We need a battery-electric, radio-controlled flail mower on tracks. It's for councils and contractors who mow roadside banks, wet lawns and rough park edges where nobody should walk behind a machine. We build to order, about 60 a year, often one machine per customer, so nothing may depend on big lots. We'd like parts and labour to stay near 15,000 euros.

It travels lashed on a small trailer: at most 2.4 m long, 1.2 m wide and 450 kg. It has to cut at least 750 mm per pass, at heights from 25 to 60 mm, and follow the ground by itself. It must lift its cutting head over a 100 mm kerb. It should drive at 3.5 km/h or more and work for three hours on a charge. It mows 15-degree banks all day, and climbs and holds on 30 degrees for short spells. Average ground pressure should stay under 20 kPa, or we'll rut the lawns. It works in rain, dust and wet clippings.

The operator stands up to 150 m away, so safety matters. If he loses the radio link, or someone opens the machine or hits its stop button, the tracks must stop at once and the cutter within 5 seconds. Stones must not fly out freely. As for our means: we can weld, paint, turn, mill, cut and fold sheet, and we have regular suppliers for castings, forgings, mouldings, rubber, gears, heat treatment, circuit boards and catalogue drives.

**Design reasoning**

**What the banks and the trailer ask**

1. I size the drive at the 450 kg limit, which weighs 4,415 N, and take rolling resistance as a tenth of the load.
   - A 15-degree bank needs 1,143 + 426 = about 1,570 N.
   - A 30-degree bank needs 2,207 + 382 = about 2,590 N.
   - Two belts with 750 mm on the ground and 180 mm wide give 4,415 / 0.27 m² = 16.4 kPa.

**Cutting before the tracks flatten the grass**

2. The head goes in front. A head between the belts would have only 520 mm of room, and the tracks would press down grass before it is cut. In front, 16 pairs of Y flails cut about 850 mm.
3. The 72 kg battery goes to the tail, about 430 mm behind mid-track, to balance the head. The machine is then about 2.05 m long.

**Two drives in a narrow hull**

4. The hull is 456 mm wide inside. A gearbox (116 mm), motor (150 mm) and brake (43 mm) in line take 309 mm a side, so two don't fit. I use right-angle 40:1 gearboxes with the motors lying lengthwise.
5. A 1 kW motor gives 3.2 N m at 3,000 rpm, or 115 N m at the sprocket at 90% efficiency, and 230 N m at peak. The sprocket has 18 teeth at 50 mm pitch, a pitch radius of 143 mm.
   - Both tracks together pull 1,606 N rated and 3,212 N at peak.
   - Speed is 75 rpm x 0.9 m = 4.05 km/h.
   - The gearbox is rated at 250 N m.
   - Holding 450 kg on 30 degrees takes 158 N m a side; each spring-applied brake gives 12 x 40 = 480 N m. A stop at speed can thus overload the gearbox: its supplier must confirm the shock torque, or the brakes must be smaller.
6. The 30 mm C45 shaft runs in two 6206 bearings, with the belt's middle 42 mm outside the outer one. Half the weight (2,207 N) and the peak belt pull (1,606 N) add up to 2.73 kN. That bends the shaft at 43 MPa and twists it at 43 MPa, about 87 MPa combined before belt pretension and notches. Fatigue with both must be calculated before release.

**Tracks without springs**

7. Road wheels hang on a rigid 10 mm S355 keel. Sprung bogies would ride better, but at 4 km/h they don't earn their cost.
8. The top roller tensions the belt by sliding in a slanted slot, pushed by a jack screw. A sliding idler would need guides in both its brackets.
9. The sprocket is a laser-cut steel plate between acetal discs. Its teeth push on the belt's steel clips and the discs carry the rubber. The discs' bolts clamp through steel sleeves, since acetal creeps under a bolt. A cover between the wheels alone would leave the sprockets open to fingers. So a flat 3 mm steel cover lies over the belt's outer edge wherever the belt meets a wheel above the ground run, even at full take-up. It ends 115 mm above the ground, since lower down it would catch on kerbs. An arm of the outer bracket holds its front end.

**A head that floats**

10. The head swings on two hangers from ears high on the hull. A parallel linkage would keep it level, but adds pivots and length.
11. A self-locking 6 kN actuator lifts it. I estimate 100 kg acting 0.24 m ahead of the pivot, or 235 N m; at an arm of 292 mm that is 0.8 kN. The actuator's pin runs in slotted lugs, so the head rises 12 degrees and sinks 3.5 by itself. A plain eye would carry the head rigidly over every bump.
12. A 600 N gas spring with a 99 mm arm takes about 60 N m. The roller, 189 mm ahead of the pivot, then presses with about 900 N.
13. Four sets of holes in the skids set cuts of about 20, 40, 55 and 70 mm.

**Driving the rotor within 1.2 m**

14. A motor in line with the rotor would end 697 mm from the centre, and the other bearing's cap ends at 506 mm. That is 1,203 mm before any coupling. So the 4 kW motor sits above and behind the rotor and drives through two V-belts, 1:1, which also slip on impact.
15. At 3,000 rpm and a radius of about 150 mm the tips run at 47 m/s. Each flail of roughly 0.14 kg pulls about 1.6 kN on its bolt. The flails are 5 mm wear steel, bevelled on both edges so that they can be turned round.
16. A steel shell, rubber flaps and a front bar guard the rotor. The flaps rise faster than the blades as the cut goes up; with the shell's front edge and the flaps 15 mm higher, they would hang slightly higher than the blades at the 70 mm setting and guard less well. Here they hang some 9 mm lower than the blades even there; the price is that they drag more at the 20 mm setting.

**Power and stopping**

17. The pack holds 51.2 V x 150 Ah = 7.7 kWh. The drives draw about 140 A rated and 268 A at peak; the pack gives 200 A, and 350 A for 30 s.
18. Controllers stand on an aluminium plate under the hood, cooled by a filtered fan. The head's cables leave through sealed glands, hang in a slack bow and pass a window in the hanger.
19. Stop button, hood switch and radio fail-safe drop the same relays. The track brakes close, and the rotor's controller brakes into the pack: 0.1 kg m² x 314 / 12.7 N m = 2.5 s. A timer then opens the contactor.

**Making 60 a year**

- Hull, head shell, hood and guards: steel sheet, laser-cut, folded, welded and powder-coated. A moulded hood would need a tool that 60 a year can't repay, so the hood has flat facets.
- Track frames, hangers and sprockets: S355 plate, laser-cut; the frames' cross bars are sawn from bright bar.
- Shafts, hubs, bushes and spacers: turned. Bearing housings and idler hubs are aluminium.
- Idler and drive discs: milled from acetal plate. Road wheels: turned acetal.
- Rotor: tube, discs, stubs and lugs welded; its journals are then ground between centres and it is balanced.
- Bought: drives, actuator, belts, bearings, battery, switchgear, latches and gas springs. Only the supervisor board is our own electronics.

**Assembly and service**

1. Weld and paint the hull, then put the actuator in through the nose's opening and pin it.
2. Bolt on the track frames from inside, then fit gearboxes, spindles, motors and drive wheels.
3. Hang each endless belt with the idler out. Lay the idler in, bolt on the outer bracket and tension the belt. Then screw on the track cover and stick the warning sign on it.
4. Fit controllers and battery.
5. Lift the rotor into the head through slots in its end plates, and close these with covers. Add roller, motor and belts.
6. Hang the head. Hoist it to pin the gas spring at full length, then lower it onto the actuator.
7. Fit the hood, then the breaker window, through whose opening the hood strut's lower pin is screwed in.

For a new belt the track cover, outer bracket and idler come off, and flails change one bolt at a time.

**Check**

| Target | Verdict |
|---|---|
| Length, width | Met: about 2.05 m with the head down and 2.16 m with it raised; 1,055 mm wide |
| Lashing | Two clevises under the tail; front points aren't in the model yet and must be added |
| 450 kg | Budget 350 kg; piece weights add up nearer 406 kg. To be weighed |
| 750 mm cut | Met: about 850 mm |
| 25 to 60 mm | Met by the 20 to 70 mm settings |
| Following the ground | Floats 12 degrees up and 3.5 down at a 40 mm cut; to be tested |
| 100 mm kerb | Met: 115 mm under the roller at its lowest setting |
| 3.5 km/h | Met: 4.05 |
| 15 and 30 degrees | Drive force not shown at 15 degrees and 450 kg: straight ahead it passes by only 2%, on a guessed rolling resistance. A higher gear ratio or stronger motors may be needed. 30 degrees needs 1.6 times the rated torque; the motors' supplier must say for how long they bear it. Tipping with the head raised is still to be worked out. Turning on a bank and grip on wet grass to be tested |
| 20 kPa | Met as an average: 16.4 at 450 kg |
| Three hours | Not shown: 7.7 / 2.3 kW assumed average = 3.3 h, but only with the pack drained fully; the average is to be tested, and a larger pack fitted if it falls short |
| 150 m | Receiver rated for 200 m; to be tested |
| Stops | Cutter: 2.5 s worked out, if a full pack takes the charge; otherwise it needs a brake resistor. Tracks: stopping distance not worked out, also down a wet bank. Both to be tested |
| Rain, dust, cooling | To be tested |
| Thrown stones | To be tested |
| 15,000 euros | Not costed; folded sheet, rigid keels and catalogue drives serve it. Prices and hours must be added up before release |

Weak spots, all still open:
- The high pivot means that a hard step pushing on the roller at more than 21.5 degrees from vertical (atan 189/480) lifts the hull's nose instead of the head. It needs a lower pivot or a larger roller.
- The belt guard leaves some 120 mm uncut along a wall on the right. The buyer has yet to say whether that will do.
- Below the track covers the belt stays open, and a sign on each cover, not in the model yet, only warns of it. Flexible lower guards that pass a kerb have to be designed. Whether clippings pack behind the covers has to be tested.
- From the hull's side the sprockets, top rollers and idlers are open to fingers, and rely on people keeping away.

**Fingers beside the hull**

A finger fits into the 28 mm gap between hull and belt at the sprocket and at the top roller, and a hand reaches the idler from under the tail. Here the guarding is missed. Inner guards have to be worked out that let the belt go on, leave room for its take-up and let clippings fall out; the model below has none. This holds up release: no machine goes to a customer before they are fitted.

design.py (build123d, millimetres) builds the pieces and their assembly, and ends with product, the parts list, where each made piece names the folder of its shop programs. Its other words: bodies: what moves as one, the first standing still; joins: how the copies of a body hold; joints: a tree, each at 0 in the pose drawn; stops: copies that meet at the end of a range; loops: pins that close a linkage; couples: gears, screws, belts and cables; rolls: how it runs on the floor; cables: drawn only; order: each copy with the way it comes from, and how far; show: about six seconds of the product at work; along: threaded on before the wire is fixed; bends: pressed aside as the other moves; yearly: how many are made in a year; spec: the ratings, loads, sizes and flows of such a product; drives: what moves each axis; tools: tool points with their payload. Part 1 of 4:

FILE: design.py
"""Sarancha: a radio-controlled electric flail mower on rubber tracks."""
import functools
import math

from build123d import *


RIGHT, LEFT = SIDES = (-1, 1)  # signs of y; the mower drives toward +x
UP = (Align.CENTER, Align.CENTER, Align.MIN)
DOWN = (Align.CENTER, Align.CENTER, Align.MAX)

# ---- Standard fasteners, by thread diameter
PITCH = {3: 0.5, 4: 0.7, 5: 0.8, 6: 1, 8: 1.25, 10: 1.5, 12: 1.75}
CLEAR = {3: 3.4, 4: 4.5, 5: 5.5, 6: 6.6, 8: 9, 10: 11, 12: 13}
HEX = {4: (7, 2.8), 5: (8, 3.5), 6: (10, 4), 8: (13, 5.3), 10: (16, 6.4), 12: (18, 7.5)}  # across flats, head height
NUT = {4: (3.2, 5), 5: (4.7, 6.2), 6: (5.2, 7), 8: (6.8, 9.2), 10: (8.4, 11.4), 12: (10.8, 14.4)}  # plain, with nylon insert
BUTTON = {3: (5.7, 1.65), 4: (7.6, 2.2), 5: (9.5, 2.75), 6: (10.5, 3.3)}  # head diameter and height
CLINCH = {5: (8.7, 6.4, 2), 6: (11, 8.7, 4)}  # body, shank and height of a self-clinching nut
CAP = {5: (8.5, 5), 6: (10, 6)}
WASHER_M8, LARGE_WASHER_M8, LARGE_WASHER_M10 = (16, 8.4, 1.6), (24, 8.4, 2), (30, 10.5, 2.5)  # outside, bore, thickness
WELD_NUT = (14, 6.5)  # DIN 928 M8: side and height
SHOULDER_SCREW = {8: (6, 11, 13, 5.5), 10: (8, 13, 16, 7)}  # ISO 7379: thread and its length, head and its height
PLUG_HEAD, PLUG_DEPTH, RIB_GRIP = 4, 13, 0.02  # of a tube's end plug
KEY_W, KEY_H, KEY_SINK, KEY_RISE = 8, 7, 4, 3.3  # DIN 6885 key for shafts of 22 to 30
B6004, B6204, B6206 = (20, 42, 12), (20, 47, 14), (30, 62, 16)  # bore, outside, width
PLASTIC_GRIP = 0.08  # off an acetal bearing seat
SEAT_RING, SEAT_GROOVE_W = (46, 2), 2.6  # O-ring in a road wheel's bearing seat, bore and cord
PIN_HOLE = 10.2  # for a 10 pin
SLIP, GRIP = 0.03, 0.015  # off the shaft for a sliding fit, on it for a bearing's press fit

# ---- Tracks
WHEELBASE = 750
TRACK_Y, TRACK_W = 350, 180  # middle of a belt from the centre plane, its width
CARCASS, TREAD = 9, 15  # belt's body and its lugs
TRACK_LINKS, TRACK_PITCH, WINDOW = 49, 50, 28  # pitches in a belt, their length, side of a sprocket window
TREAD_BLOCKS = ((29, 5), (53, -5), (77, 5))  # from the belt's middle, and staggered along it
GUIDE_Y = 25  # rows of inner guide lugs
DRIVE_R, IDLER_R, ROAD_R = 140, 125, 70
ROAD_X = (-143, 100)
AXLE_Z = DRIVE_R + CARCASS + TREAD
TILT = 11.5  # the hull leans nose down
HULL = Location((WHEELBASE / 2, 0, AXLE_Z), (0, TILT, 0))  # hull, hood and track frames are measured from the sprockets' axis


def in_hull(x, z):
    """A point of the side view, in the hull's own x and z."""
    p = (HULL.inverse() * Pos(x, 0, z)).position
    return p.X, p.Z


IDLER = in_hull(-WHEELBASE / 2, IDLER_R + CARCASS + TREAD)
ROAD_WHEELS = [in_hull(x, ROAD_R + CARCASS + TREAD) for x in ROAD_X]
TOP_ROLLER = (-706, 51)
ROLLERS = [*ROAD_WHEELS, TOP_ROLLER]
DISC_T, DISC_GAP, WHEEL_PCD, WHEEL_BOSS, SPOOL_D = 20, 80, 116, 60, 140
DISC_OUT = DISC_GAP / 2 + DISC_T
TEETH, TOOTH_TIP, SPROCKET_T, TOOTH_PLAY = 18, 152, 10, 1.2  # the play is in degrees each way
CORD = TEETH * TRACK_PITCH / math.tau - DRIVE_R  # the belt's pitch line above its inner face
DISC_SLEEVE = (13, 8.4, DISC_T)  # the discs' bolts clamp through these
HUB_STEP, HUB_NECK, HUB_COLLAR, HUB_END, HUB_RECESS = (40, 2), 45, (70, 14), 428, 15
SPACER_BORE, SPACER_SPIGOT, WELD_ROOM = 85, (92, 10), (88, 8)  # round the bearing housing; for the inner drive disc; round the sprocket's welds
ROAD_W, ROAD_IN, ROAD_SEAT = 29, 34, 38  # wheel's width; its inner face and its outer bearing from the keel's middle
ROAD_HUB_D = 76  # reaches in toward the keel for a second bearing
SPACER = (28, 20.5)  # outside and bore of the sleeves on the axles
WHEEL_WASHER = (SPACER[0], 8.4, 5)  # outside, bore, thickness
KEEL_T, BRACKET_T, BRACKET_GAP, FOOT_T, BAR_D = 10, 6, 140, 8, 36
BARS = ((-596, 10), (-238, -10))
FOOT_Z = (-34, 50, 125)  # the foot's lower edge, the top of its waist and the top of its two uprights
FOOT_BOLTS = [(-640, -14), (-640, 105), (-545, -14), (-285, -14), (-185, -14), (-185, 105), (-85, -50), (55, 70)]
SLOT_WAY, SLOT_TRAVEL = 130, (22, 24)  # the top roller slides into the belt's bend: 23 of slack, 28 of take-up
BLOCK, BLOCK_L, JACK_L, JACK_DROP = 16, 40, 100, 66  # jack screw's block and length; block from the top roller, whose rim the lock nut clears
SPANNER_GAP = 36  # in the keel, round that nut
COVER_Y, COVER_T, COVER_LOW = 447, 3, 115  # the cover's lower edge is level, and this high above the ground to pass a kerb
COVER_SCREWS = ((-665, -110), (-572, 14), (-302, 14), (0, 96))

# ---- Track drives
SHAFT_D, COLLAR_D, HOUSING_D, FLANGE_D, FLANGE_T, FLANGE_PCD, SPIGOT_D = 30, 36, 80, 130, 12, 104, 72
BEARINGS_Y, HOUSING_END, SEAL_W = (229, 300), 327, 8
SHAFT_KEYS_Y, SHAFT_KEY_L = (165, 372), 50
MOTOR_RISE = 14  # the motors point aft and up
GEARBOX_L, GEARBOX_MID, GEARBOX_D, GEARBOX_REACH, GEAR_RATIO = 116, 70, 136, 145, 40
MOTOR_D, MOTOR_L, MOTOR_SHAFT, MOTOR_BOLTS, BRAKE_D, BRAKE_L, BRAKE_PCD = 110, 150, 14, 90, 103, 43, 90
WASHER_D, WASHER_BORE, WASHER_T, LOCK_T = 38, 10.5, 4, 1

# ---- Hull
HULL_Y, SIDE_T, PLATE_T, LUG_T = 232, 4, 3, 6
INNER_Y, FOOT_Y = HULL_Y - SIDE_T, HULL_Y + FOOT_T
BOTTOM, DECK, NOSE_X, CHIN_X, DECK_END = -38, 348, 46, 84, -118
BELLY = [(-1226, BOTTOM), (-380, BOTTOM), (-110, -82), (40, -82), (CHIN_X, -38)]  # forward of the tail
NOSE = [(CHIN_X, 125), (NOSE_X, 160)]
NOSE_SEAM, FLOOR_LIP = -8, (-1237, -53)
BEAM_BACK, BEAM_H, LIMBER_D, DRAIN_Y = 110, 42, 24, 70  # floor beam, up the slope from the belly; water's way to the drains
PIVOT = (538, 510)  # of the head, above the ground
EAR, EAR_R, EAR_GAP, PIVOT_SLEEVE_L = in_hull(*PIVOT), 26, 33.4, 33  # the bolt draws the fork onto the sleeve
BULKHEADS_X, BULKHEAD_FLANGE, SEAL_T, SEAL_SQUEEZE = (-1120, -590), 36, 5, 1.4
ANGLES_X, ANGLE, ANGLE_T, ANGLE_TOP = (-550, -160), 40, 6, 165
FENDER_Y, FENDER_TOP, FENDER_EDGE = 285, 199, 165
FENDER_ROOT, FENDER_TIP, FENDER_STRAIGHT = (-1076, -170), (-1159, 52), (-878, -389)
HAND_SLOT, HAND_SLOT_SIZE = (-1022, 151), (104, 34)
TAIL_PIN, TAIL_GAP, TAIL_TUBE, TUBING = (-886, -121), 26, 40, 2
EARTH_SCREW, SIDE_PLUG, SIDE_PLUG_W = (-69, 176), (-994, 137), 20
AIR_INLET, AIR_OUTLET = (-250, 264), (-410, 105)  # in the left side, by the controllers and behind the track motors
FAN_W, FAN_T, FAN_FLANGE, FAN_BORE, FAN_HUB, FAN_SCREWS, FILTER_T = 92, 38, 4, 88, 40, (82.5, 82.5), 10

# ---- Hood: sizes of its inner face
HOOD_T, HOOD_R, HOOD_Y, ROOF_Y, CHAMFER, SKIRT, FRONT_SKIRT = 1.5, 4, 235, 167, 70, 131, 18
HOOD_TOP = DECK - HOOD_T
RIDGE_X, TAIL_SLOPE, HOOD_FRONT = -1151, 60, -122
CREASE, SHOULDER = 234, 297  # down the tail from the ridge
CHEEK_X = (-474, -383, -324, -298)  # where the front facets meet the top, the skirt, the edge and the short skirt
LIP, LIP_WALL = 25, 1.5
HINGE_Y, HINGE_W, HINGE_LEAF, HINGE_T, HINGE_RISE, HINGE_HOLES = 110, 50, 32, 2.5, 6, (21, 14)
HINGE = ((HOOD_FRONT + DECK_END) / 2, DECK + HINGE_RISE)
STRUT_FOOT, STRUT_TOP, STRUT_L, STRUT_BODY, STRUT_EYE = (-185, 270), (-450, 322), 385, 175, 10  # gas spring
BOW_X, BOW_T, BOW_H = STRUT_TOP[0] - 22, 4, 22
LATCH, LATCH_TURN, LATCH_HOLES = (-1160, 33), 150, (-34, -62)
LATCH_PIVOT, LOOP_PIVOT, LOOP_REACH, LOOP_WIRE, KEEPER_D, KEEPER_PAD = 14, (-16, 11), 69, 4, 10, 26

# ---- Flail head, measured from the ground as it mows
HEAD_Y, END_T, SHELL_T = 450, 6, 3
HEAD_IN = HEAD_Y - END_T
ROTOR, HEAD_MOTOR = (848, 190), (608, 411)
SHELL = [(692, 62), (662, 240), (760, 358), (956, 358), (1094, 270), (1094, 95)]
SHELL_LIP = 70  # the sheet's rear edge stands clear of the roller
END_EDGE = [(693, 56), (732, 56, 10), (748, 38, 10), (1010, 58, 40), (1094, 80, 15)]  # the end plates' lower edge
REAR_TUBE, REAR_TUBE_Y = (40, 30), 462
FRONT_BAR, BAR_TUBE, BAR_BEND = ((1010, 82), (1185, 108)), (26.9, 2.6), 55
HANGER_T, BOSS_D, BOSS_L, PIN_D, BUSH_D = 8, 40, 31, 20, 23
PIN_PLAY, PIN_BORE, BUSH_GRIP = 0.05, 12.5, 0.045
HANGER_Y = INNER_Y - EAR_GAP / 2
HANGER_WINDOW = [(615, 395, 20), (636, 296, 17)]
SHELF_X, SHELF_TOP, SHELF_T = (606, 672), 262, 8
MOUNT_T, MOUNT_IN, MOUNT_SLIDE, ROOF_T = 5, 290, 13, 3
MOTOR_JACK = 35  # its jack screw's block from the motor's nose
WEB = [(SHELF_X[1], 325), (712, 380), (712, 470), (655, 520)]  # its folds round the motor's front
MOUNT_BOLTS = [(x, -y) for x in (618, 638) for y in (335, 405)]  # from below, behind the rear tube
STAY_BOLT = (632, 298)  # in line with the hanger's window
ROOF, ROOF_IN, ROOF_LIP, ROOF_SCREWS = [(548, 540), (658, 553), (850, 440)], 296, 34, (24, 114)  # the screws down the slope from the ridge
HEAD_MOTOR_D, HEAD_MOTOR_L, HEAD_MOTOR_NOSE, HEAD_MOTOR_NOSE_L = 170, 165, 50, 35
HEAD_MOTOR_BOLTS = (130, 18)  # their circle, and its turn from the belts' line: a socket passes pulley, belts and jack screw
HEAD_GLANDS = ((615, 400), (619, 382), (623, 364), (626, 346))  # three phases and the Hall cable, on the motor's inner end
GUARD_R, GUARD_T, GUARD_Y, GUARD_NOTCH = (96, 118), 2, 547, 37
BAFFLE = (88, 20, 48)  # inner radius, straight ends, height
GUARD_SCREWS, GUARD_SCREW_Y = (100, 244), 497  # along a straight side from the motor's end
BACK_SCREWS = ((735, 300), (712, 235), (800, 300))
# Rotor, roller, skids, curtain and belt drive
TUBE_D, TUBE_WALL, TUBE_Y, STUB_D, JOURNAL_D, PULLEY_BORE = 88.9, 5, 420, 40, 35, 28
JOURNAL_FIT = 0.01  # off the journals: 35 h6, for the grub-screw rings of the UCF207 units
ROTOR_DISC_D, ROTOR_DISC_T, DISC_SINK = 80, 20, 6
IDLE_CENTRE, DRIVE_CENTRE = (8.5, 4, 10), 13  # DIN 332: mouth, pilot and depth of form A; mouth of form D round the M10
STATION_PITCH, STATION_TURNS = 50, (0, 180, 90, 270, 180, 0, 270, 90)  # each half is balanced in force and couple
STATION_STAGGER = 225  # of the left half: neighbours stand 90 degrees or more apart
FLAIL_PIN_R, FLAIL_T, FLAIL_BEND, FLAIL_SHANK, FLAIL_BLADE, FLAIL_W, BLADE_W, BEVEL = 73, 5, 55, 44, 55, 32, 46, 38  # a blade reaches across to the next station
FLAIL_BUSH, FLAIL_BUSH_L, FLAIL_GAP, FLAIL_HOLE = 16, 12, 12.3, 10.5  # the bolt draws the lugs onto the bush
UNIT_SIDE, UNIT_BOLTS, UNIT_FLANGE, UNIT_RING = 117, 92, 16, (1.5, 44.4)  # flanged bearing unit UCF207
UNIT_RIM, UNIT_RECESS, UNIT_CLEAR, GRUB, GRUB_END, IDLE_FLOAT = 46.1, (68, 29), 50, 8, 7, 2
SLOT_COVER_T, SLOT_COVER_W, SLOT_COVER_Z = 3, 70, 50  # under each bearing, down to this height
UNIT_Y = HEAD_Y + SLOT_COVER_T
PULLEY_D, PULLEY_W, PULLEY_HUB, GROOVES, PULLEY_KEY_L = 95, 40, 30, (14, 29), 25
BELT_W, BELT_H, BELT_TOP, BELT_ANGLE, GROOVE_DEPTH = 13, 8, 3.3, 34, 12  # section A
PULLEY_Y = UNIT_Y + UNIT_RING[1]
ROLLER_TUBE, ROLLER_Y, ROLLER_FLOAT = (60.3, 3.2), 428, 0.5
PLUG_D, PLUG_L, PLUG_LIP = 55, 24, 3
ROLLER = (727, ROLLER_TUBE[0] / 2)  # meets the ground at a cut of 40
SKID_HEEL, SKID_TOE, SKID_SLOPE, SKID_TOP, SKID_T, SKID_W = (721, 8.5), 1000, 6, 106, 5, 26
SKID_BOLTS, SKID_STEP, SKID_SETTINGS = ((770, 72), (985, 72)), (-10, 11), (1, 0, -1, -2)  # skids and roller move by so many steps for cuts of 20, 40, 55 and 70
CURTAIN_T, CURTAIN_Z, CURTAIN_Y, FLAPS = 5, (3, 150), 436, 10  # a flap that folds right back stays 15 short of the flails
CURTAIN_BOLTS_Z, CURTAIN_BOLTS_Y = 132, range(-400, 401, 200)
# Lift actuator, float and helper spring
RAM_FOOT, RAM_EYE, RAM_SHUT, RAM_STROKE, RAM_FORK, RAM_TAB = (292, 180), (610, 225), 312, 150, 30, 13
FLOAT = (-60, 18)  # of the actuator's pin in the lugs' slots: the head rises 12 degrees and sinks 3.5 by itself
LIFT_GAP, FLOAT_BUSH, FLOAT_FLANGE, FLOAT_PIN_L = 44, 16, (24, 6.3), 60
HELPER_Y, HELPER_Z, HELPER_X, HELPER_RISE = 150, 270, 810, 24  # the spring's plane; its lugs on the hull's nose and on the shell's top; their height
HATCH_Z, HATCH, HATCH_OPENING, HATCH_SCREWS = 62, (100, 122), (58, 110), (80, 90)
RAM_TUBE, BOOT_RISE, BOOT_HOLE, BOOT_FOLDS, BOOT_PITCH = 38, 8, 76, (64, 70, 52, 56, 41), 6

PANEL, PANEL_SIZE, PANEL_CUT, PANEL_SCREWS, PANEL_DEPTH = (-166, 264), (256, 92), (226, 68), (244, 72), 54
BATTERY_X, BATTERY, BATTERY_BOLTS, PAD_T, TRAY_T = -838, (470, 380, 235), (380, 300), 5, 2
PAD_SLEEVE = (16, 8.4, 4)  # the battery's bolts clamp through these, which squeeze the pads by a fifth
BATTERY_Z = BOTTOM + PLATE_T + PAD_SLEEVE[2] + TRAY_T
BATTERY_POSTS = {"plus": (195, -150), "minus": (195, -55), "data": (195, 90), "charge": (195, 150)}
DECK_PLATE_X, DECK_PLATE_Y, DECK_PLATE_T = (-548, -165), 215, 5  # the controller plate
DECK_PLATE_SCREWS = [(x, s * 203) for x in (ANGLES_X[0] + 22, ANGLES_X[1] - 22) for s in SIDES]
DECK_PLATE_TOP = ANGLE_TOP + DECK_PLATE_T
POST_Z, FOOT_EAR = 35, 4  # height of the power terminals and of the fixing ears above that plate
# Each unit on it: its middle, and how far apart its two fixing screws stand in x and y
FUSE = ((-498, -172), (0, 50))
ISOLATOR = ((-390, -172), (0, 70))
CONTACTOR = ((-390, -92), (0, 62))
BUSBARS = [((-500, y), (0, 40)) for y in (-106, -48)]
ROTOR_DRIVE = ((-250, -98), (90, 140))
TRACK_DRIVES = [((-250, y), (90, 84)) for y in (66, 152)]
CONVERTER = ((-500, 150), (0, 76))
RECEIVER = ((-500, 55), (0, 56))
UNITS = [FUSE, ISOLATOR, CONTACTOR, *BUSBARS, ROTOR_DRIVE, *TRACK_DRIVES, CONVERTER, RECEIVER]
STUD_SEAT, LINK_W, LINK_T, LINK_PITCHES = 29, 20, 4, (40, 80)  # copper links, where two studs stand too close for cable lugs
BOARD_AT, BOARD, BOARD_HOLES, BOARD_T, STANDOFF = (-395, 115), (110, 160), (100, 150), 2, 10
BOARD_PLUGS = {"supply": (-44, 55), "hood": (-44, 28), "pack": (-44, -20), "receiver": (-44, -45), "contactor": (-28, -69), "right brake": (0, -69),
               "left brake": (28, -69), "rotor": (44, -58), "right": (44, -42), "lift": (44, -20), "left": (44, 28), "stop": (44, 52), "fan": (20, 70)}
PANEL_LEADS = {"feed": (-45, 18), "rotor": (48, 0), "right": (82, -18), "left": (100, -18), "aux in": (-89, 18), "aux out": (-99, -14), "meter": (-70, -14)}
PLATE_GROMMET = (-385, -10)
NOSE_GLANDS = ((45, 250, 32, 8.5), (0, 250, 16, 7))  # y, z, thread, cable
CORE_CIRCLE = 11  # of the large gland's three holes
STOP_BUTTON, CHARGE_SOCKET, ANTENNA, HOOD_SENSOR = (-60, 270), (-150, 270), (-40, 130), (21, 125)


# ================================================================ Drawing aids
def across(x, y, z, way=RIGHT, turn=0):
    """A place whose z runs across the mower toward that side, and whose x is turned up from forward by turn."""
    a = math.radians(turn)
    return Location(Plane((x, y, z), x_dir=(math.cos(a), 0, math.sin(a)), z_dir=(0, way, 0)))


def facing(at, way):
    """A place whose z points that way."""
    return Location(Plane(at, z_dir=way))


def polar(r, angle, centre=(0, 0)):
    return centre[0] + r * math.cos(math.radians(angle)), centre[1] + r * math.sin(math.radians(angle))


def heading(a, b):
    return math.degrees(math.atan2(b[1] - a[1], b[0] - a[0]))


def corners_of(size, centre=(0, 0)):
    """The four corners of a rectangular pattern."""
    return [(centre[0] + i * size[0] / 2, centre[1] + j * size[1] / 2) for i in SIDES for j in SIDES]


def outline(*corners):
    """A flat face through corners (x, y), or (x, y, radius) where it is rounded."""
    face = Face(Wire.make_polygon([c[:2] for c in corners]))
    for x, y, *radius in corners:
        if radius:
            face = face.fillet_2d(radius[0], [face.vertices().sort_by_distance((x, y, 0))[0]])
    return face if face.normal_at().Z > 0 else -face


def round_end(before, centre, radius, after):
    """The corner of an anticlockwise outline that runs from before, round a circle, to after."""
    a = heading(centre, before) + math.degrees(math.acos(radius / math.dist(centre, before)))
    b = heading(centre, after) - math.degrees(math.acos(radius / math.dist(centre, after)))
    half = (b - a) % 360 / 2
    return (*polar(radius / math.cos(math.radians(half)), a + half, centre), radius)


def wrap(wheels, more=0):
    """The closed line of a belt round wheels (x, y, radius), which are listed anticlockwise."""
    pairs = list(zip(wheels, wheels[1:] + wheels[:1]))
    leaves = [heading(a, b) - math.degrees(math.acos((a[2] - b[2]) / math.dist(a[:2], b[:2]))) for a, b in pairs]
    edges = []
    for (a, b), on, off in zip(pairs, leaves[-1:] + leaves, leaves):
        arc = [polar(a[2] + more, on + (off - on) % 360 * f, a) for f in (0, 0.5, 1)]
        edges += [Edge.make_three_point_arc(*arc), Edge.make_line(arc[2], polar(b[2] + more, off, b))]
    return Wire(edges)


def folded(facets, t, radius, inside):
    """Folded sheet. The facets are its plane faces, corner by corner; each later one shares an edge with an earlier one,
    and that edge becomes a bend of this inner radius. The thickness grows away from the point inside."""
    rims = lambda f: list(zip(f, f[1:] + f[:1]))
    normal = lambda f: sum((a.cross(b) for a, b in rims(f)), Vector()).normalized()
    facets, bends = [[Vector(p) for p in f] for f in facets], []
    if normal(facets[0]).dot(facets[0][0] - Vector(inside)) < 0:
        facets[0].reverse()
    for j, child in enumerate(facets[1:], 1):
        i, a, b = next((i, a, b) for i in range(j) for a, b in rims(facets[i]) if a in child and b in child)
        if (a, b) in rims(child):
            child.reverse()
        bends.append((i, rims(facets[i]).index((a, b)), j, rims(child).index((b, a))))
    setback, arcs = {}, []
    for i, m, j, n in bends:
        a, b = rims(facets[i])[m]
        angle = normal(facets[i]).get_angle(normal(facets[j]))
        convex = normal(facets[i]).cross(normal(facets[j])).dot(b - a) > 0
        setback[i, m] = setback[j, n] = (radius if convex else radius + t) * math.tan(math.radians(angle / 2))
        arcs.append((angle, convex))
    solids, ends = [], {}
    for i, f in enumerate(facets):
        ways = [(b - a).normalized() for a, b in rims(f)]
        points = []
        for k, p in enumerate(f):
            (u, s), (v, w) = ((ways[e], normal(f).cross(ways[e]) * setback.get((i, e % len(f)), 0)) for e in (k - 1, k))
            skew = u.cross(v).dot(normal(f))
            points.append(p + s + u * ((w - s).cross(v).dot(normal(f)) / skew))
        ends.update({(i, k): rim for k, rim in enumerate(rims(points))})
        solids.append(Solid.extrude(Face(Wire.make_polygon(points)), normal(f) * t))
    for (i, m, j, n), (angle, convex) in zip(bends, arcs):
        (a, b), up = ends[i, m], normal(facets[i])
        way = (b - a).normalized()
        a, b = a + way * max((ends[j, n][1] - a).dot(way), 0), b + way * min((ends[j, n][0] - b).dot(way), 0)
        axis = Axis(a - up * radius, way) if convex else Axis(a + up * (radius + t), -way)
        solids.append(Solid.revolve(Face(Wire.make_polygon([a, b, b + up * t, a + up * t])), angle, axis))
    return solids[0].fuse(*solids[1:])


def folded_strip(path, y0, y1, t, radius, inside):
    """Folded sheet of one section: path and inside are (x, z), and it runs from y0 to y1."""
    facets = [[(a[0], y0, a[1]), (b[0], y0, b[1]), (b[0], y1, b[1]), (a[0], y1, a[1])] for a, b in zip(path, path[1:])]
    return folded(facets, t, radius, (inside[0], y0, inside[1]))


def half_section(outside, inside=(), edge=0.5):
    """The half section of a turned piece along z: steps of (diameter, length) from z = 0. Its standing edges are chamfered."""
    def steps(rows):
        z, points = 0, []
        for d, length in rows:
            points += [Vector(d / 2, 0, z), Vector(d / 2, 0, z := z + length)]
        return points
    outer = steps(outside)
    ring, points = outer + steps(inside or [(0, outer[-1].Z)])[::-1], []
    for a, p, b in zip(ring[-1:] + ring, ring, ring[1:] + ring[:1]):
        broken = p.X > 0 and (p - a).cross(b - p).Y < 0 and min((p - a).length, (b - p).length) > 2 * edge
        points += [p + (a - p).normalized() * edge, p + (b - p).normalized() * edge] if broken and edge else [p]
    return Face(Wire.make_polygon(points))


def blind_thread(d, depth):
    """A tapped hole that goes down from z = 0, with the drill's run-out and point below it."""
    core, drilled = (d - PITCH[d]) / 2, depth + 3 * PITCH[d]
    points = [(0, 0), (d / 2, 0), (d / 2, -depth), (core, -depth), (core, -drilled), (0, -drilled - core * math.tan(math.radians(31)))]
    return Solid.revolve(Face(Wire.make_polygon([(r, 0, z) for r, z in points])), 360, Axis.Z)


def centre_cone(mouth):
    """The 60 degree seat of a lathe's centre, down from z = 0."""
    return Solid.make_cone(mouth / 2, 0, mouth / 2 / math.tan(math.radians(30)), Plane.XY.rotated((180, 0, 0)))


def keyseat(d, z, length):
    """A DIN 6885 seat on the +x side of a shaft along z, with its middle at z."""
    ends = [(-(length - KEY_W) / 2, 0, KEY_W / 2), ((length - KEY_W) / 2, 0, KEY_W / 2)]
    return Solid.extrude(Plane((d / 2 - KEY_SINK, 0, z), x_dir=(0, 0, 1), z_dir=(1, 0, 0)) * Face(wrap(ends)), (KEY_H, 0, 0))


def keyway(d, z0, z1):
    """The DIN 6885 groove on the +x side of a bore along z."""
    return Solid.make_box(d / 2 + KEY_RISE, KEY_W, z1 - z0, Plane((0, -KEY_W / 2, z0)))


def holes(d, points):
    """Cuts round holes in the sketch that is being drawn."""
    with Locations(*points):
        Circle(d / 2, mode=Mode.SUBTRACT)


# ================================================================ Hull
def on_tail(down, depth):
    """A point (x, z) so far down the hood's tail from the ridge, and so deep under it."""
    return polar(depth, TAIL_SLOPE - 90, polar(down, 180 + TAIL_SLOPE, (RIDGE_X, HOOD_TOP)))


def mitre(depth):
    """The point (x, z) at that depth under both the hood's top and its tail."""
    return on_tail(depth * math.tan(math.radians(TAIL_SLOPE / 2)), depth)


def flange_bolts():
    return [polar(FLANGE_PCD / 2, 45 - MOTOR_RISE + 90 * k) for k in range(4)]


def latch_screws():
    return [polar(along, LATCH_TURN, LATCH) for along in LATCH_HOLES]


def make_side(side):
    """The right side carries the breaker window, the left one the stop button, the charging socket and the air's way in and out."""
    ear_foot, ear_back, under = (NOSE_X, 192), (10, DECK), HOOD_TOP - 4
    with BuildPart() as plate:
        with BuildSketch():
            add(outline(*BELLY, *NOSE, ear_foot, round_end(ear_foot, EAR, EAR_R, ear_back), ear_back, (DECK_END, DECK), (DECK_END, under),
                        (CHEEK_X[2] + 12, under), (CHEEK_X[1], mitre(85)[1]), mitre(85), on_tail(SHOULDER + 2, 85), (-1204, -30), (BELLY[0][0], -34)))
            holes(SPIGOT_D + 0.4, [(0, 0)])
            holes(CLEAR[10], flange_bolts() + FOOT_BOLTS)
            holes(CLEAR[12], [EAR])
            holes(CLEAR[5], latch_screws())
            with Locations(SIDE_PLUG):
                RectangleRounded(SIDE_PLUG_W, SIDE_PLUG_W, TUBING, mode=Mode.SUBTRACT)
            if side == RIGHT:
                with Locations(PANEL):
                    RectangleRounded(*PANEL_CUT, 3, mode=Mode.SUBTRACT)
                holes(4, corners_of(PANEL_SCREWS, PANEL))
                holes(CLEAR[6], [EARTH_SCREW])
            else:
                holes(22.4, [STOP_BUTTON])
                holes(32.4, [CHARGE_SOCKET])
                for vent in (AIR_INLET, AIR_OUTLET):
                    holes(FAN_BORE, [vent])
                    holes(CLEAR[4], corners_of(FAN_SCREWS, vent))
        extrude(amount=SIDE_T / 2, both=True)
    return plate.part


def make_right_side():
    return make_side(RIGHT)


def make_left_side():
    return make_side(LEFT)


def make_floor():
    with BuildPart() as floor:
        add(folded_strip([FLOOR_LIP, *BELLY, (CHIN_X, NOSE_SEAM)], -INNER_Y, INNER_Y, PLATE_T, PLATE_T, (-1200, -200)))
        with BuildSketch(Plane.XY.offset(BOTTOM)):
            holes_at = corners_of(BATTERY_BOLTS, (BATTERY_X, 0))
            with Locations(*holes_at):
                Circle(CLEAR[8] / 2)
        extrude(amount=PLATE_T, mode=Mode.SUBTRACT)
        with BuildSketch(Plane.XY.offset(BELLY[2][1])):  # drains
            with Locations(*[(15, s * DRAIN_Y) for s in SIDES]):
                Circle(4)
        extrude(amount=PLATE_T, mode=Mode.SUBTRACT)
    return floor.part


def hinge_screws(way):
    """In the deck (+1) or in the hood (-1)."""
    return [(HINGE[0] + way * HINGE_HOLES[0], s * HINGE_Y + k * HINGE_HOLES[1]) for s in SIDES for k in SIDES]


def make_nose():
    """The front wall and the short deck on which the hood is hinged."""
    with BuildPart() as nose:
        add(folded_strip([(CHIN_X, NOSE_SEAM), *NOSE, (NOSE_X, DECK), (DECK_END, DECK)], -INNER_Y, INNER_Y, PLATE_T, PLATE_T, (300, 0)))
        with BuildSketch(Plane.YZ.offset(CHIN_X)):  # the actuator goes in through this opening
            with Locations((0, HATCH_Z)):
                RectangleRounded(*HATCH_OPENING, 20)
            with Locations((0, HATCH_Z + BOOT_RISE)):
                Circle(BOOT_HOLE / 2 + 6)
            with Locations(*corners_of(HATCH_SCREWS, (0, HATCH_Z))):
                Circle(CLINCH[5][1] / 2)
        extrude(amount=-PLATE_T, mode=Mode.SUBTRACT)
        with BuildSketch(Plane.YZ.offset(NOSE_X)):
            for y, z, thread, _ in NOSE_GLANDS:
                with Locations((y, z)):
                    Circle(thread / 2 + 0.2)
        extrude(amount=-PLATE_T, mode=Mode.SUBTRACT)
        with BuildSketch(Plane.XY.offset(DECK)):
            with Locations(*hinge_screws(1)):
                Circle(CLINCH[5][1] / 2)
            with Locations(ANTENNA):
                Circle(12.4 / 2)
        extrude(amount=-PLATE_T, mode=Mode.SUBTRACT)
    return nose.part


def make_ram_hatch():
    """Covers the actuator's way in, and holds the boot in which its tube swings."""
    with BuildPart() as hatch:
        with BuildSketch():
            RectangleRounded(*HATCH, 8)
            holes(BOOT_HOLE, [(0, BOOT_RISE)])
            holes(CLEAR[5], corners_of(HATCH_SCREWS))
        extrude(amount=PLATE_T)
    return hatch.part


def make_bulkhead():
    """An end wall of the battery bay; the hood shuts on its top flange."""
    low, top, half = BOTTOM + PLATE_T, HOOD_TOP - SEAL_T + SEAL_SQUEEZE, ROOF_Y - 17
    edge = [(INNER_Y, low), (INNER_Y, 228), (half, top - 22), (half, top)]
    with BuildPart() as wall:
        add(folded([[(0, y, z) for y, z in edge] + [(0, -y, z) for y, z in edge[::-1]],
                    [(0, half, top), (0, -half, top), (BULKHEAD_FLANGE, -half, top), (BULKHEAD_FLANGE, half, top)]], PLATE_T, PLATE_T, (-1, 0, 0)))
        with BuildSketch(Plane.YZ):
            add(outline((-185, 170, 15), (185, 170, 15), (185, 250, 15), (140, 295, 15), (-140, 295, 15), (-185, 250, 15)))
            with Locations(*[(s * 100, 70) for s in SIDES]):
                RectangleRounded(160, 120, 25)
            with Locations(*[(s * DRAIN_Y, low) for s in SIDES]):
                Circle(LIMBER_D / 2)
        extrude(amount=PLATE_T, mode=Mode.SUBTRACT)
        with Locations((*HOOD_SENSOR, top)):
            Hole(12.4 / 2, PLATE_T)
    return wall.part


def make_hood_seal():
    with BuildPart() as seal:
        Box(24, 200, SEAL_T, align=UP)
    return seal.part


def make_cross_angle():
    """Ties the sides together and carries the controller plate."""
    with BuildPart() as angle:
        with BuildSketch(Plane.XZ):
            Polygon((0, 0), (ANGLE, 0), (ANGLE, ANGLE_T), (ANGLE_T, ANGLE_T), (ANGLE_T, ANGLE), (0, ANGLE), align=None)
        extrude(amount=INNER_Y, both=True)
        with Locations(*[(DECK_PLATE_SCREWS[0][0] - ANGLES_X[0], y, 0) for _, y in DECK_PLATE_SCREWS[:2]]):
            Hole(6 / 2)
    return angle.part


def make_strut_lug():
    back, front = (ANGLES_X[1] - ANGLE + 2, ANGLE_TOP), (ANGLES_X[1] - 2, ANGLE_TOP)
    with BuildPart() as lug:
        with BuildSketch():
            add(outline(back, front, round_end(front, STRUT_FOOT, 12, back)))
            holes(6, [STRUT_FOOT])
        extrude(amount=LUG_T / 2, both=True)
    return lug.part


def make_helper_lug():
    """Takes an end of the gas spring that lightens the head; its pin is at the origin."""
    heel, toe = (-12, -HELPER_RISE), (40, -HELPER_RISE)
    with BuildPart() as lug:
        with BuildSketch():
            add(outline(heel, toe, round_end(toe, (0, 0), 12, heel)))
            holes(6, [(0, 0)])
        extrude(amount=LUG_T / 2, both=True)
    return lug.part


def on_belly(along, above=0):
    """A point (x, z) so far up the floor's slope from the belly, and so far above the floor's inner face."""
    slope = heading(BELLY[2], BELLY[1])
    return polar(PLATE_T + above, slope - 90, polar(along, slope, BELLY[2]))


def make_floor_beam():
    """Joins the sides between the track frames' front bars."""
    with BuildPart() as beam:
        with BuildSketch():
            Rectangle(2 * INNER_Y, BEAM_H, align=(Align.CENTER, Align.MIN))
            holes(LIMBER_D, [(s * DRAIN_Y, 0) for s in SIDES])
        extrude(amount=LUG_T)
    return beam.part


def make_ram_rib():
    """Takes the actuator's thrust, and hands its moment to the floor beam and the chin's fold."""
    pin, floor, toe = in_hull(*RAM_FOOT), BELLY[2][1] + PLATE_T, BELLY[3][0] - 4
    heel, throat = on_belly(BEAM_BACK, 30), (pin[0] + 16, pin[1] - 42)
    with BuildPart() as rib:
        with BuildSketch():
            add(outline(on_belly(BEAM_BACK), on_belly(8), (BELLY[2][0] + 8, floor), (toe, floor), (toe, floor + 14), (*throat, 6), round_end(throat, pin, RAM_TAB, heel), heel))
            holes(PIN_HOLE, [pin])
        extrude(amount=LUG_T / 2, both=True)
    return rib.part


def make_inner_ear():
    low, high = (NOSE_X, 255), (NOSE_X, DECK - 8)
    with BuildPart() as ear:  # makes a fork with the side's ear
        with BuildSketch():
            add(outline(low, polar(EAR_R - 4, -20, EAR), polar(EAR_R - 4, 125, EAR), high))
            with Locations(EAR):
                Circle(EAR_R - 4)
            holes(CLEAR[12], [EAR])
        extrude(amount=LUG_T / 2, both=True)
    return ear.part


def make_right_fender():
    """A narrow ledge over the track, which widens behind it into a hand hold."""
    root, front = (Vector(x, -HULL_Y, FENDER_TOP) for x in FENDER_ROOT)
    knee, nose = (Vector(x, -FENDER_Y, FENDER_EDGE) for x in FENDER_STRAIGHT)
    tip = Vector(FENDER_TIP[0], -HULL_Y, FENDER_TIP[1])
    wing = Plane(root, z_dir=(tip - root).cross(knee - root))
    on_wing = lambda x, z: Axis((x, 0, z), (0, 1, 0)).intersect(wing)
    with BuildPart() as fender:
        add(folded([[root, front, nose, knee], [root, knee, on_wing(tip.X + 50, tip.Z + 8), tip]], PLATE_T, PLATE_T, (-600, -HULL_Y, 0)))
        middle = on_wing(*HAND_SLOT)
        with BuildSketch(Plane(middle, x_dir=on_wing(HAND_SLOT[0] + 20, HAND_SLOT[1] - 1) - middle, z_dir=wing.z_dir)):
            SlotOverall(*HAND_SLOT_SIZE)
        extrude(amount=PLATE_T + 1, both=True, mode=Mode.SUBTRACT)
    return fender.part


def make_left_fender():
    with BuildPart() as fender:
        add(mirror(make_right_fender(), Plane.XZ, mode=Mode.PRIVATE))
    return fender.part


def make_tail_cheek(reach):
    """A cheek of the lashing clevis under the tail; reach is how far it runs forward of the pin."""
    back, front = (TAIL_PIN[0] - 30, BOTTOM), (TAIL_PIN[0] + reach, BOTTOM)
    with BuildPart() as cheek:
        with BuildSketch():
            add(outline((TAIL_PIN[0] - 12, TAIL_PIN[1]), (TAIL_PIN[0] + 12, TAIL_PIN[1] - 8), front, back))
            with Locations(TAIL_PIN):
                Circle(22)
            holes(CLEAR[12], [TAIL_PIN])
        extrude(amount=LUG_T / 2, both=True)
    return cheek.part


def make_outer_cheek():
    return make_tail_cheek(14)


def make_inner_cheek():
    return make_tail_cheek(130)


def box_tube(w, h, wall, length):
    """Box section along z, about its middle."""
    with BuildPart() as tube:
        with BuildSketch():
            RectangleRounded(w, h, 2 * wall)
            RectangleRounded(w - 2 * wall, h - 2 * wall, wall, mode=Mode.SUBTRACT)
        extrude(amount=length / 2, both=True)
    return tube.part


def make_tail_tube():
    return box_tube(TAIL_TUBE, TAIL_TUBE, TUBING, 2 * (HULL_Y - 2 * LUG_T - TAIL_GAP))


# ================================================================ Hood
def at_y(point, y):
    return point[0], y, point[1]


def hood_back_foot():
    """Where the lower edge of the tail's skirt meets the hood's back."""
    back = Axis(at_y(on_tail(CREASE, 0), 0), Vector(at_y(on_tail(SHOULDER, CHAMFER), 0)) - Vector(at_y(on_tail(CREASE, 0), 0)))
    foot = back.intersect(Plane(at_y(on_tail(0, SKIRT), 0), z_dir=at_y(polar(1, TAIL_SLOPE - 90), 0)))
    return foot.X, foot.Z


def cheek_corners(s):
    """Where the chamfer ends at the top and at the skirt, where the top reaches full width, and the two ends of the slanting edge."""
    return [(CHEEK_X[0], s * ROOF_Y, HOOD_TOP), (CHEEK_X[1], s * HOOD_Y, HOOD_TOP - CHAMFER), (CHEEK_X[2], s * HOOD_Y, HOOD_TOP),
            (CHEEK_X[1], s * HOOD_Y, HOOD_TOP - SKIRT), (CHEEK_X[3], s * HOOD_Y, HOOD_TOP - FRONT_SKIRT)]


def make_hood_top():
    halves, flanges = [], []
    for s in SIDES:
        a, b, c, d, e = cheek_corners(s)
        ridge, crease, front = at_y(mitre(0), s * ROOF_Y), at_y(mitre(CHAMFER), s * HOOD_Y), (HOOD_FRONT, s * HOOD_Y, HOOD_TOP)
        relief = [(a[0] + x, a[1] + s * y, HOOD_TOP) for x, y in ((0, -HOOD_R), (2, -HOOD_R), (2, 1))]  # the weld fills it
        halves.append([ridge, a, *relief, c, front])
        flanges += [[ridge, a, b, crease], [crease, b, d, at_y(mitre(SKIRT), s * HOOD_Y)], [c, front, (HOOD_FRONT, s * HOOD_Y, e[2]), e]]
    with BuildPart() as top:
        add(folded([halves[0] + halves[1][::-1], *flanges], HOOD_T, HOOD_R, (0, 0, 0)))
        with Locations(*[(x, y, DECK) for x, y in hinge_screws(-1)]):
            Hole(CLEAR[5] / 2, HOOD_T)
    return top.part


def make_hood_tail():
    slope, flanges = [], []
    for s in SIDES:
        ridge, crease = at_y(mitre(0), s * ROOF_Y), at_y(on_tail(CREASE, 0), s * ROOF_Y)
        upper, shoulder = at_y(mitre(CHAMFER), s * HOOD_Y), at_y(on_tail(SHOULDER, CHAMFER), s * HOOD_Y)
        slope += [ridge, crease][::s]
        flanges += [[ridge, crease, shoulder, upper], [upper, shoulder, at_y(hood_back_foot(), s * HOOD_Y), at_y(mitre(SKIRT), s * HOOD_Y)]]
    with BuildPart() as tail:
        add(folded([slope, *flanges], HOOD_T, HOOD_R, (0, 0, 0)))
    return tail.part


def hood_back_plane():
    """x runs across, y up the back, and z out of it, from the middle of its lower edge."""
    foot, crease = hood_back_foot(), on_tail(CREASE, 0)
    return Plane(at_y(foot, 0), x_dir=(0, -1, 0), z_dir=at_y(polar(1, heading(foot, crease) + 90), 0))


def make_hood_back():
    """Its lower edge lands on the floor's tail when the hood is shut."""
    foot, lean = hood_back_foot(), math.radians(heading(hood_back_foot(), on_tail(CREASE, 0)) - 90)
    shoulder, crease = (math.dist(foot, p) for p in (on_tail(SHOULDER, CHAMFER), on_tail(CREASE, 0)))
    drop = (foot[1] - BOTTOM - PLATE_T - HOOD_T * math.sin(lean)) / math.cos(lean)
    with BuildPart() as back:
        with BuildSketch():
            Polygon((-HOOD_Y, 0), (HOOD_Y, 0), (HOOD_Y, shoulder), (ROOF_Y, crease), (-ROOF_Y, crease), (-HOOD_Y, shoulder), align=None)
            Rectangle(2 * (INNER_Y - 3), 2 * drop)
        extrude(amount=HOOD_T)
    return back.part


def make_right_hood_cheek():
    """The triangular facet that ends the chamfer, and the slanting strip of skirt under it."""
    a, b, c, d, e = map(Vector, cheek_corners(RIGHT))
    a, b = (p + (c - p).normalized() * HOOD_T for p in (a, b))  # the weld fills this valley
    with BuildPart() as cheek:
        add(folded([[a, b, c], [b, d, e, c]], HOOD_T, HOOD_R, (0, 0, 0)))
    return cheek.part


def make_left_hood_cheek():
    with BuildPart() as cheek:
        add(mirror(make_right_hood_cheek(), Plane.XZ, mode=Mode.PRIVATE))
    return cheek.part


def make_hood_lip():
    return box_tube(LIP, LIP, LIP_WALL, 2 * HOOD_Y)


def make_hood_bow():
    """Carries the rib's load across the hood's top to its two folds."""
    half = ROOF_Y - HOOD_R
    with BuildPart() as bow:
        with BuildSketch():
            add(outline((-half, 0), (-half, -10), (-60, -BOW_H), (60, -BOW_H), (half, -10), (half, 0)))
        extrude(amount=-BOW_T)
    return bow.part


def make_hood_rib():
    """Takes the gas spring's push."""
    back, front = (BOW_X, HOOD_TOP), (STRUT_TOP[0] + 130, HOOD_TOP)
    heel, knee = (BOW_X, HOOD_TOP - BOW_H), (STRUT_TOP[0] + 24, HOOD_TOP - 15)
    with BuildPart() as rib:
        with BuildSketch():
            add(outline(back, heel, round_end(heel, STRUT_TOP, 10, knee), (*knee, 10), (front[0], HOOD_TOP - 8), front))
            holes(6, [STRUT_TOP])
        extrude(amount=LUG_T / 2, both=True)
    return rib.part


def make_keeper_pad():
    """Spreads the keeper's load over the thin skirt."""
    with BuildPart() as pad:
        Cylinder(KEEPER_PAD / 2, PLATE_T, align=UP)
        Hole(KEEPER_D / 2 + 0.2)
    return pad.part


def make_latch_keeper():
    """A headed stud on the hood's skirt, behind which the latch's loop draws."""
    neck = LOOP_PIVOT[1] + LOOP_WIRE / 2 + 0.5 - (HOOD_Y + HOOD_T - HULL_Y)
    with BuildPart() as keeper:
        revolve(half_section([(KEEPER_D, neck), (KEEPER_D + 4, 2.5)]), Axis.Z)
    return keeper.part

# ================================================================ Track units
def make_track():
    """Rubber belt with one row of sprocket windows between steel clips, block tread and inner guide lugs."""
    wheels = [(0, 0, DRIVE_R), (*TOP_ROLLER, ROAD_R), (*IDLER, IDLER_R)]
    line = wrap(wheels, CORD)
    mesh = (TILT + TOOTH_PLAY - heading((0, 0), tuple(line @ 0))) * TEETH / 360  # pitches to the first window; the teeth pull forward

    def stations(shift):  # x along the belt, z out of it
        spots = [(k + mesh + shift) / TRACK_LINKS % 1 for k in range(TRACK_LINKS)]
        return [Location(Plane(line @ f, x_dir=line % f, z_dir=(line % f).cross(Vector(0, 0, 1)))) for f in spots]

    def lug(x, y, foot, tip, z0, z1):
        return Solid.make_loft([Pos(x, y, z) * Wire.make_rect(*size) for size, z in ((foot, z0), (tip, z1))], True)

    link = [lug(x, s * y, (15, 23), (7, 18), 0, CARCASS - CORD + TREAD) for y, x in TREAD_BLOCKS for s in SIDES]
    link += [lug(0, s * GUIDE_Y, (24, 14), (12, 8), 0, -CORD - 15) for s in SIDES]
    link += [lug(0, 0, (18, WINDOW + 2), (14, WINDOW), 0, CARCASS - CORD + 4)]
    with BuildPart() as belt:
        extrude(Face(wrap(wheels, CARCASS), [wrap(wheels)]), TRACK_W / 2, both=True)
        with Locations(*stations(0)):
            Box(WINDOW, WINDOW, 4 * CARCASS, mode=Mode.SUBTRACT)
        add(Compound([at * solid for at in stations(0.5) for solid in link]), clean=False)
    return belt.part


def make_frame_foot():
    """Carries both bars and the sprocket's bearing housing, and spreads their moments to the hull's floor, bulkhead and cross angles."""
    low, waist, top = FOOT_Z
    with BuildPart() as foot:
        with BuildSketch():
            add(outline((-660, low, 12), (-300, low, 60), (-110, -74, 60), (36, -74, 30), (76, low, 30), (76, 95, 15), (0, 95, 60), (-150, top, 60),
                        (-300, top, 12), (-300, waist, 30), (-525, waist, 30), (-525, top, 12), (-660, top, 12)))
            holes(SPIGOT_D + 0.4, [(0, 0)])
            holes(CLEAR[10], flange_bolts())
            holes(10, FOOT_BOLTS)
        extrude(amount=FOOT_T / 2, both=True)
    return foot.part


def make_frame_bar():
    length = TRACK_Y + BRACKET_GAP / 2 - FOOT_Y
    with BuildPart() as bar:
        revolve(half_section([(BAR_D, length)], edge=1), Axis.Z)
        add(Pos(0, 0, length) * blind_thread(12, 24), mode=Mode.SUBTRACT)
    return bar.part


def on_slot(out, aside=0):
    """A point (x, z) so far out along the tensioner's slot from the top roller."""
    return polar(aside, SLOT_WAY - 90, polar(out, SLOT_WAY, TOP_ROLLER))


def make_keel():
    """The beam in the middle of the belt: the road wheels hang on it, and the top roller slides in it."""
    (slack, taut), prong, notch = SLOT_TRAVEL, BLOCK_L / 2 + 12, SPANNER_GAP / 2
    a, b, c, d, top = (-570, -95), (-430, -149), (-310, -133), (-195, -50), (-600, 55)
    with BuildPart() as keel:
        with BuildSketch():
            tail = [round_end(top, on_slot(taut), 22, on_slot(-slack, -prong)), on_slot(-slack, -prong), (*on_slot(-JACK_DROP - 20, -prong), 6),
                    on_slot(-JACK_DROP - 20, -notch), on_slot(-JACK_DROP, -notch), on_slot(-JACK_DROP, notch), on_slot(-JACK_DROP - JACK_L, notch)]
            add(outline(*tail, a, round_end(a, ROAD_WHEELS[0], 30, b), b, c, round_end(c, ROAD_WHEELS[1], 30, d), d, (-195, 30, 25), top))
            add(outline((-520, -85, 20), (-295, -70, 20), (-295, 2, 20), (-540, 17, 20)), mode=Mode.SUBTRACT)
            holes(BAR_D + 0.4, BARS)
            holes(B6204[0] + 0.2, ROAD_WHEELS)
            with Locations(on_slot((taut - slack) / 2)):  # belt tensioner
                SlotCenterToCenter(slack + taut, B6204[0] + 0.2, rotation=SLOT_WAY, mode=Mode.SUBTRACT)
            with Locations(on_slot(-JACK_DROP)):
                Rectangle(BLOCK + 0.4, BLOCK_L + 0.4, rotation=SLOT_WAY, mode=Mode.SUBTRACT)
                Rectangle(2 * (JACK_DROP - slack), 12, rotation=SLOT_WAY, mode=Mode.SUBTRACT)
        extrude(amount=KEEL_T / 2, both=True)
    return keel.part


def make_jack_block():
    with BuildPart() as block:
        Box(BLOCK_L, BLOCK, BLOCK)
        Hole(8 / 2)
    return block.part


def make_idler_bracket(outer):
    heel, toe, chin, brow = (-690, -76), (-594, -170), (-330, -42), (-330, 44)
    with BuildPart() as bracket:
        with BuildSketch():
            add(outline(heel, round_end(heel, IDLER, 30, toe), (*toe, 6), (-627, -42, 10), chin, brow, (-610, 52, 25)))
            add(Face(wrap([(*BARS[1], 52 if outer else 32), (-335, 1, 42)])))
            if outer:  # an arm for the cover's front end, which passes over the drive wheel's bolts
                add(Face(wrap([(*COVER_SCREWS[-1], 20), (BARS[1][0], BARS[1][1] + 12, 38)])))
            holes(CLEAR[10], [IDLER])
            holes(8, [(toe[0] - 14, toe[1] + 12)])
            holes(CLEAR[12] if outer else BAR_D + 0.4, BARS)
            if outer:
                holes(6, COVER_SCREWS)
        extrude(amount=BRACKET_T / 2, both=True)
    return bracket.part


def make_outer_bracket():
    return make_idler_bracket(True)


def make_inner_bracket():
    return make_idler_bracket(False)


def make_track_cover():
    """Lies over the belt's outer edge, even at full take-up, and keeps fingers outside from where the belt meets its wheels above the ground run.
    Its warning sign is left off."""
    with BuildPart() as cover:
        with BuildSketch():
            add(Face(wrap([(0, 0, DRIVE_R), (*on_slot(SLOT_TRAVEL[1]), ROAD_R), (*IDLER, IDLER_R)], CARCASS)))
            add(outline(in_hull(-600, 0), in_hull(600, 0), in_hull(600, COVER_LOW), in_hull(-600, COVER_LOW)), mode=Mode.SUBTRACT)
            holes(CLEAR[6], COVER_SCREWS)
        extrude(amount=COVER_T / 2, both=True)
    return cover.part


ROAD_SPACER_L = (ROAD_SEAT - KEEL_T / 2 - B6204[2]) / 2  # one lies against the keel and one between the bearings
ROAD_HUB_Y = KEEL_T / 2 + ROAD_SPACER_L
SEAT_RINGS_Y = [y + B6204[2] / 2 for y in (ROAD_SEAT, ROAD_HUB_Y)]


def make_road_wheel():
    """Two 6204 bearings hold the lip between them and take the guide lugs' side load; a cap shuts the dished outer face.
    At 60 C the seats are 0.05 a side too wide; an O-ring in each, squeezed by 0.5, then still keeps its bearing from creeping."""
    _, outside, width = B6204
    seat = outside - PLASTIC_GRIP
    with BuildPart() as wheel:
        revolve(half_section([(ROAD_HUB_D, ROAD_IN - ROAD_HUB_Y), (2 * ROAD_R, ROAD_W)],
                             [(seat, width), (41, ROAD_SPACER_L), (seat, ROAD_IN + ROAD_W - ROAD_SEAT - 5), (84, 2.5), (116, 2.5)], edge=0.6), Axis.Z)
        with Locations(*[(0, 0, y - ROAD_HUB_Y) for y in SEAT_RINGS_Y]):
            Cylinder(SEAT_RING[0] / 2 + SEAT_RING[1], SEAT_GROOVE_W, mode=Mode.SUBTRACT)
    return wheel.part


def make_wheel_axle():
    length = 2 * (ROAD_SEAT + B6204[2]) - 1
    with BuildPart() as axle:
        revolve(half_section([(B6204[0] - SLIP, length)], edge=0.8), Axis.Z)
        add([Pos(0, 0, length) * blind_thread(8, 18), Rot(180, 0, 0) * blind_thread(8, 18)], mode=Mode.SUBTRACT)
    return axle.part


def ring(outside, bore, length, edge=0.5):
    """A plain turned ring from z = 0."""
    with BuildPart() as part:
        revolve(half_section([(outside, length)], [(bore, length)], edge), Axis.Z)
    return part.part


def make_wheel_spacer():
    return ring(*SPACER, ROAD_SPACER_L)


def make_wheel_washer():
    """Spans the axle's end and clamps the bearings and spacers to the keel, which holds the axle square."""
    return ring(*WHEEL_WASHER)


def make_idler_spacer():
    return ring(*SPACER, BRACKET_GAP / 2 - DISC_OUT)


def make_idler_axle():
    seat = BRACKET_GAP / 2 - DISC_OUT + B6204[2] - 0.2
    length = BRACKET_GAP - 0.4
    with BuildPart() as axle:
        revolve(half_section([(B6204[0] - SLIP, seat), (26, length - 2 * seat), (B6204[0] - SLIP, seat)], edge=0.8), Axis.Z)
        add([Pos(0, 0, length) * blind_thread(10, 22), Rot(180, 0, 0) * blind_thread(10, 22)], mode=Mode.SUBTRACT)
    return axle.part


def wheel_bolts(first=30):
    return [polar(WHEEL_PCD / 2, first + 60 * k) for k in range(6)]


def make_idler_hub():
    """A spool with a spigot for a disc and a 6204 seat at each end."""
    spigot, (_, seat, width) = WHEEL_BOSS - 0.1, B6204
    with BuildPart() as hub:
        revolve(half_section([(spigot, DISC_T), (SPOOL_D, DISC_GAP), (spigot, DISC_T)], [(seat - GRIP, width), (41, 2 * (DISC_OUT - width)), (seat - GRIP, width)], 0.8), Axis.Z)
        for face in (Pos(0, 0, DISC_T + DISC_GAP), Pos(0, 0, DISC_T) * Rot(180, 0, 0)):
            add([face * Pos(x, y) * blind_thread(8, 18) for x, y in wheel_bolts()], mode=Mode.SUBTRACT)
    return hub.part


def wheel_disc(radius, bore):
    with BuildPart() as disc:
        with BuildSketch():
            Circle(radius)
            holes(bore, [(0, 0)])
            holes(DISC_SLEEVE[0], wheel_bolts())
        extrude(amount=DISC_T)
    return disc.part


def make_idler_disc():
    return wheel_disc(IDLER_R, WHEEL_BOSS)


def make_outer_drive_disc():
    return wheel_disc(DRIVE_R, WHEEL_BOSS)


def make_inner_drive_disc():
    return wheel_disc(DRIVE_R, SPACER_SPIGOT[0])  # passes over the bearing housing


DRIVE_SPACER_L = (DISC_GAP - SPROCKET_T) / 2


def make_drive_spacer():
    """Centred on the hub's boss, and relieved for the sprocket's weld."""
    with BuildPart() as spacer:
        revolve(half_section([(SPOOL_D, DRIVE_SPACER_L)], [(WELD_ROOM[0], DRIVE_SPACER_L - 10), (WHEEL_BOSS, 10)]), Axis.Z)
        with Locations(*wheel_bolts()):
            Hole(CLEAR[8] / 2)
    return spacer.part


def make_inner_spacer():
    """Centred on the hub's collar; its spigot centres the inner disc."""
    (collar, seat), (spigot, height) = HUB_COLLAR, SPACER_SPIGOT
    with BuildPart() as spacer:
        revolve(half_section([(SPOOL_D, DRIVE_SPACER_L), (spigot - 0.1, height)], [WELD_ROOM, (collar, seat - WELD_ROOM[1]), (SPACER_BORE, DRIVE_SPACER_L + height - seat)]), Axis.Z)
        with Locations(*wheel_bolts()):
            Hole(CLEAR[8] / 2)
    return spacer.part


def make_sprocket():
    """Its teeth stand in the belt's windows and push on the steel clips."""
    root = DRIVE_R - 2
    with BuildPart() as sprocket:
        with BuildSketch():
            Circle(root)
            with PolarLocations(0, TEETH):
                add(outline((root - 4, -13), (TOOTH_TIP, -7, 3), (TOOTH_TIP, 7, 3), (root - 4, 13)))
            holes(WHEEL_BOSS + 0.2, [(0, 0)])
            holes(CLEAR[8], wheel_bolts())
            holes(48, [polar(98, 60 * k) for k in range(6)])
        extrude(amount=SPROCKET_T / 2, both=True)
    return sprocket.part


HUB_Y = BEARINGS_Y[1] + B6206[2]  # the hub's step bears on the outer bearing, and its neck runs in the seal
SHAFT_Y = (INNER_Y - GEARBOX_L + 1, HUB_END - HUB_RECESS - 1)


def make_drive_hub():
    """The sprocket is welded to its collar and its boss; spacers and discs are centred on these two."""
    neck, length = TRACK_Y - SPROCKET_T / 2 - HUB_COLLAR[1] - HUB_Y, HUB_END - HUB_Y
    with BuildPart() as hub:
        revolve(half_section([HUB_STEP, (HUB_NECK, neck - HUB_STEP[1]), (HUB_COLLAR[0] - 0.1, HUB_COLLAR[1]), (WHEEL_BOSS - 0.1, length - neck - HUB_COLLAR[1])],
                             [(SHAFT_D, length - HUB_RECESS), (WASHER_D + 4, HUB_RECESS)], 0.8), Axis.Z)
        add(keyway(SHAFT_D, 0, length), mode=Mode.SUBTRACT)
    return hub.part


def make_drive_shaft():
    """Keyed into the gearbox at z = 0 and into the hub at the far end, with a collar between its two bearings."""
    (start, end), (inner, outer), width = SHAFT_Y, BEARINGS_Y, B6206[2]
    with BuildPart() as shaft:
        revolve(half_section([(SHAFT_D - SLIP, inner - start), (SHAFT_D + GRIP, width), (COLLAR_D, outer - inner - width),
                              (SHAFT_D + GRIP, width), (SHAFT_D - SLIP, end - outer - width)], edge=0.8), Axis.Z)
        add([keyseat(SHAFT_D, y - start, SHAFT_KEY_L) for y in SHAFT_KEYS_Y], mode=Mode.SUBTRACT)
        add([Pos(0, 0, end - start) * blind_thread(10, 22), Rot(180, 0, 0) * blind_thread(10, 22)], mode=Mode.SUBTRACT)
    return shaft.part


def make_bearing_housing():
    """Spigoted through the frame's foot into the hull's side; holds two 6206 bearings and a 45 x 62 x 8 seal."""
    (inner, outer), (_, seat, width) = BEARINGS_Y, B6206
    with BuildPart() as housing:
        revolve(half_section([(SPIGOT_D, FOOT_Y - inner), (FLANGE_D, FLANGE_T), (HOUSING_D, HOUSING_END - FOOT_Y - FLANGE_T)],
                             [(seat - GRIP, width), (56, outer - inner - width), (seat - GRIP, HOUSING_END - outer)], 0.8), Axis.Z)
        with PolarLocations(FLANGE_PCD / 2, 4, 45):
            Hole(CLEAR[10] / 2)
    return housing.part


def make_end_washer():
    return ring(WASHER_D, WASHER_BORE, WASHER_T)


# ================================================================ Flail head
BELT_TURN, BELT_SPAN = heading(HEAD_MOTOR, ROTOR), math.dist(HEAD_MOTOR, ROTOR)


def on_belt_line(along, aside=0):
    """A point (x, z) measured from the motor toward the rotor."""
    return polar(aside, BELT_TURN + 90, polar(along, BELT_TURN, HEAD_MOTOR))


def on_shell(k, z):
    """The point at height z on the shell's facet k."""
    (x0, z0), (x1, z1) = SHELL[k], SHELL[k + 1]
    return x0 + (x1 - x0) * (z - z0) / (z1 - z0), z


def make_shell():
    with BuildPart() as shell:
        add(folded_strip([on_shell(0, SHELL_LIP), *SHELL[1:]], -HEAD_IN, HEAD_IN, SHELL_T, SHELL_T, (0, 0)))
        with Locations(*[facing((SHELL[-1][0], y, CURTAIN_BOLTS_Z), (1, 0, 0)) for y in CURTAIN_BOLTS_Y]):
            Hole(CLEAR[6] / 2, SHELL_T)
    return shell.part
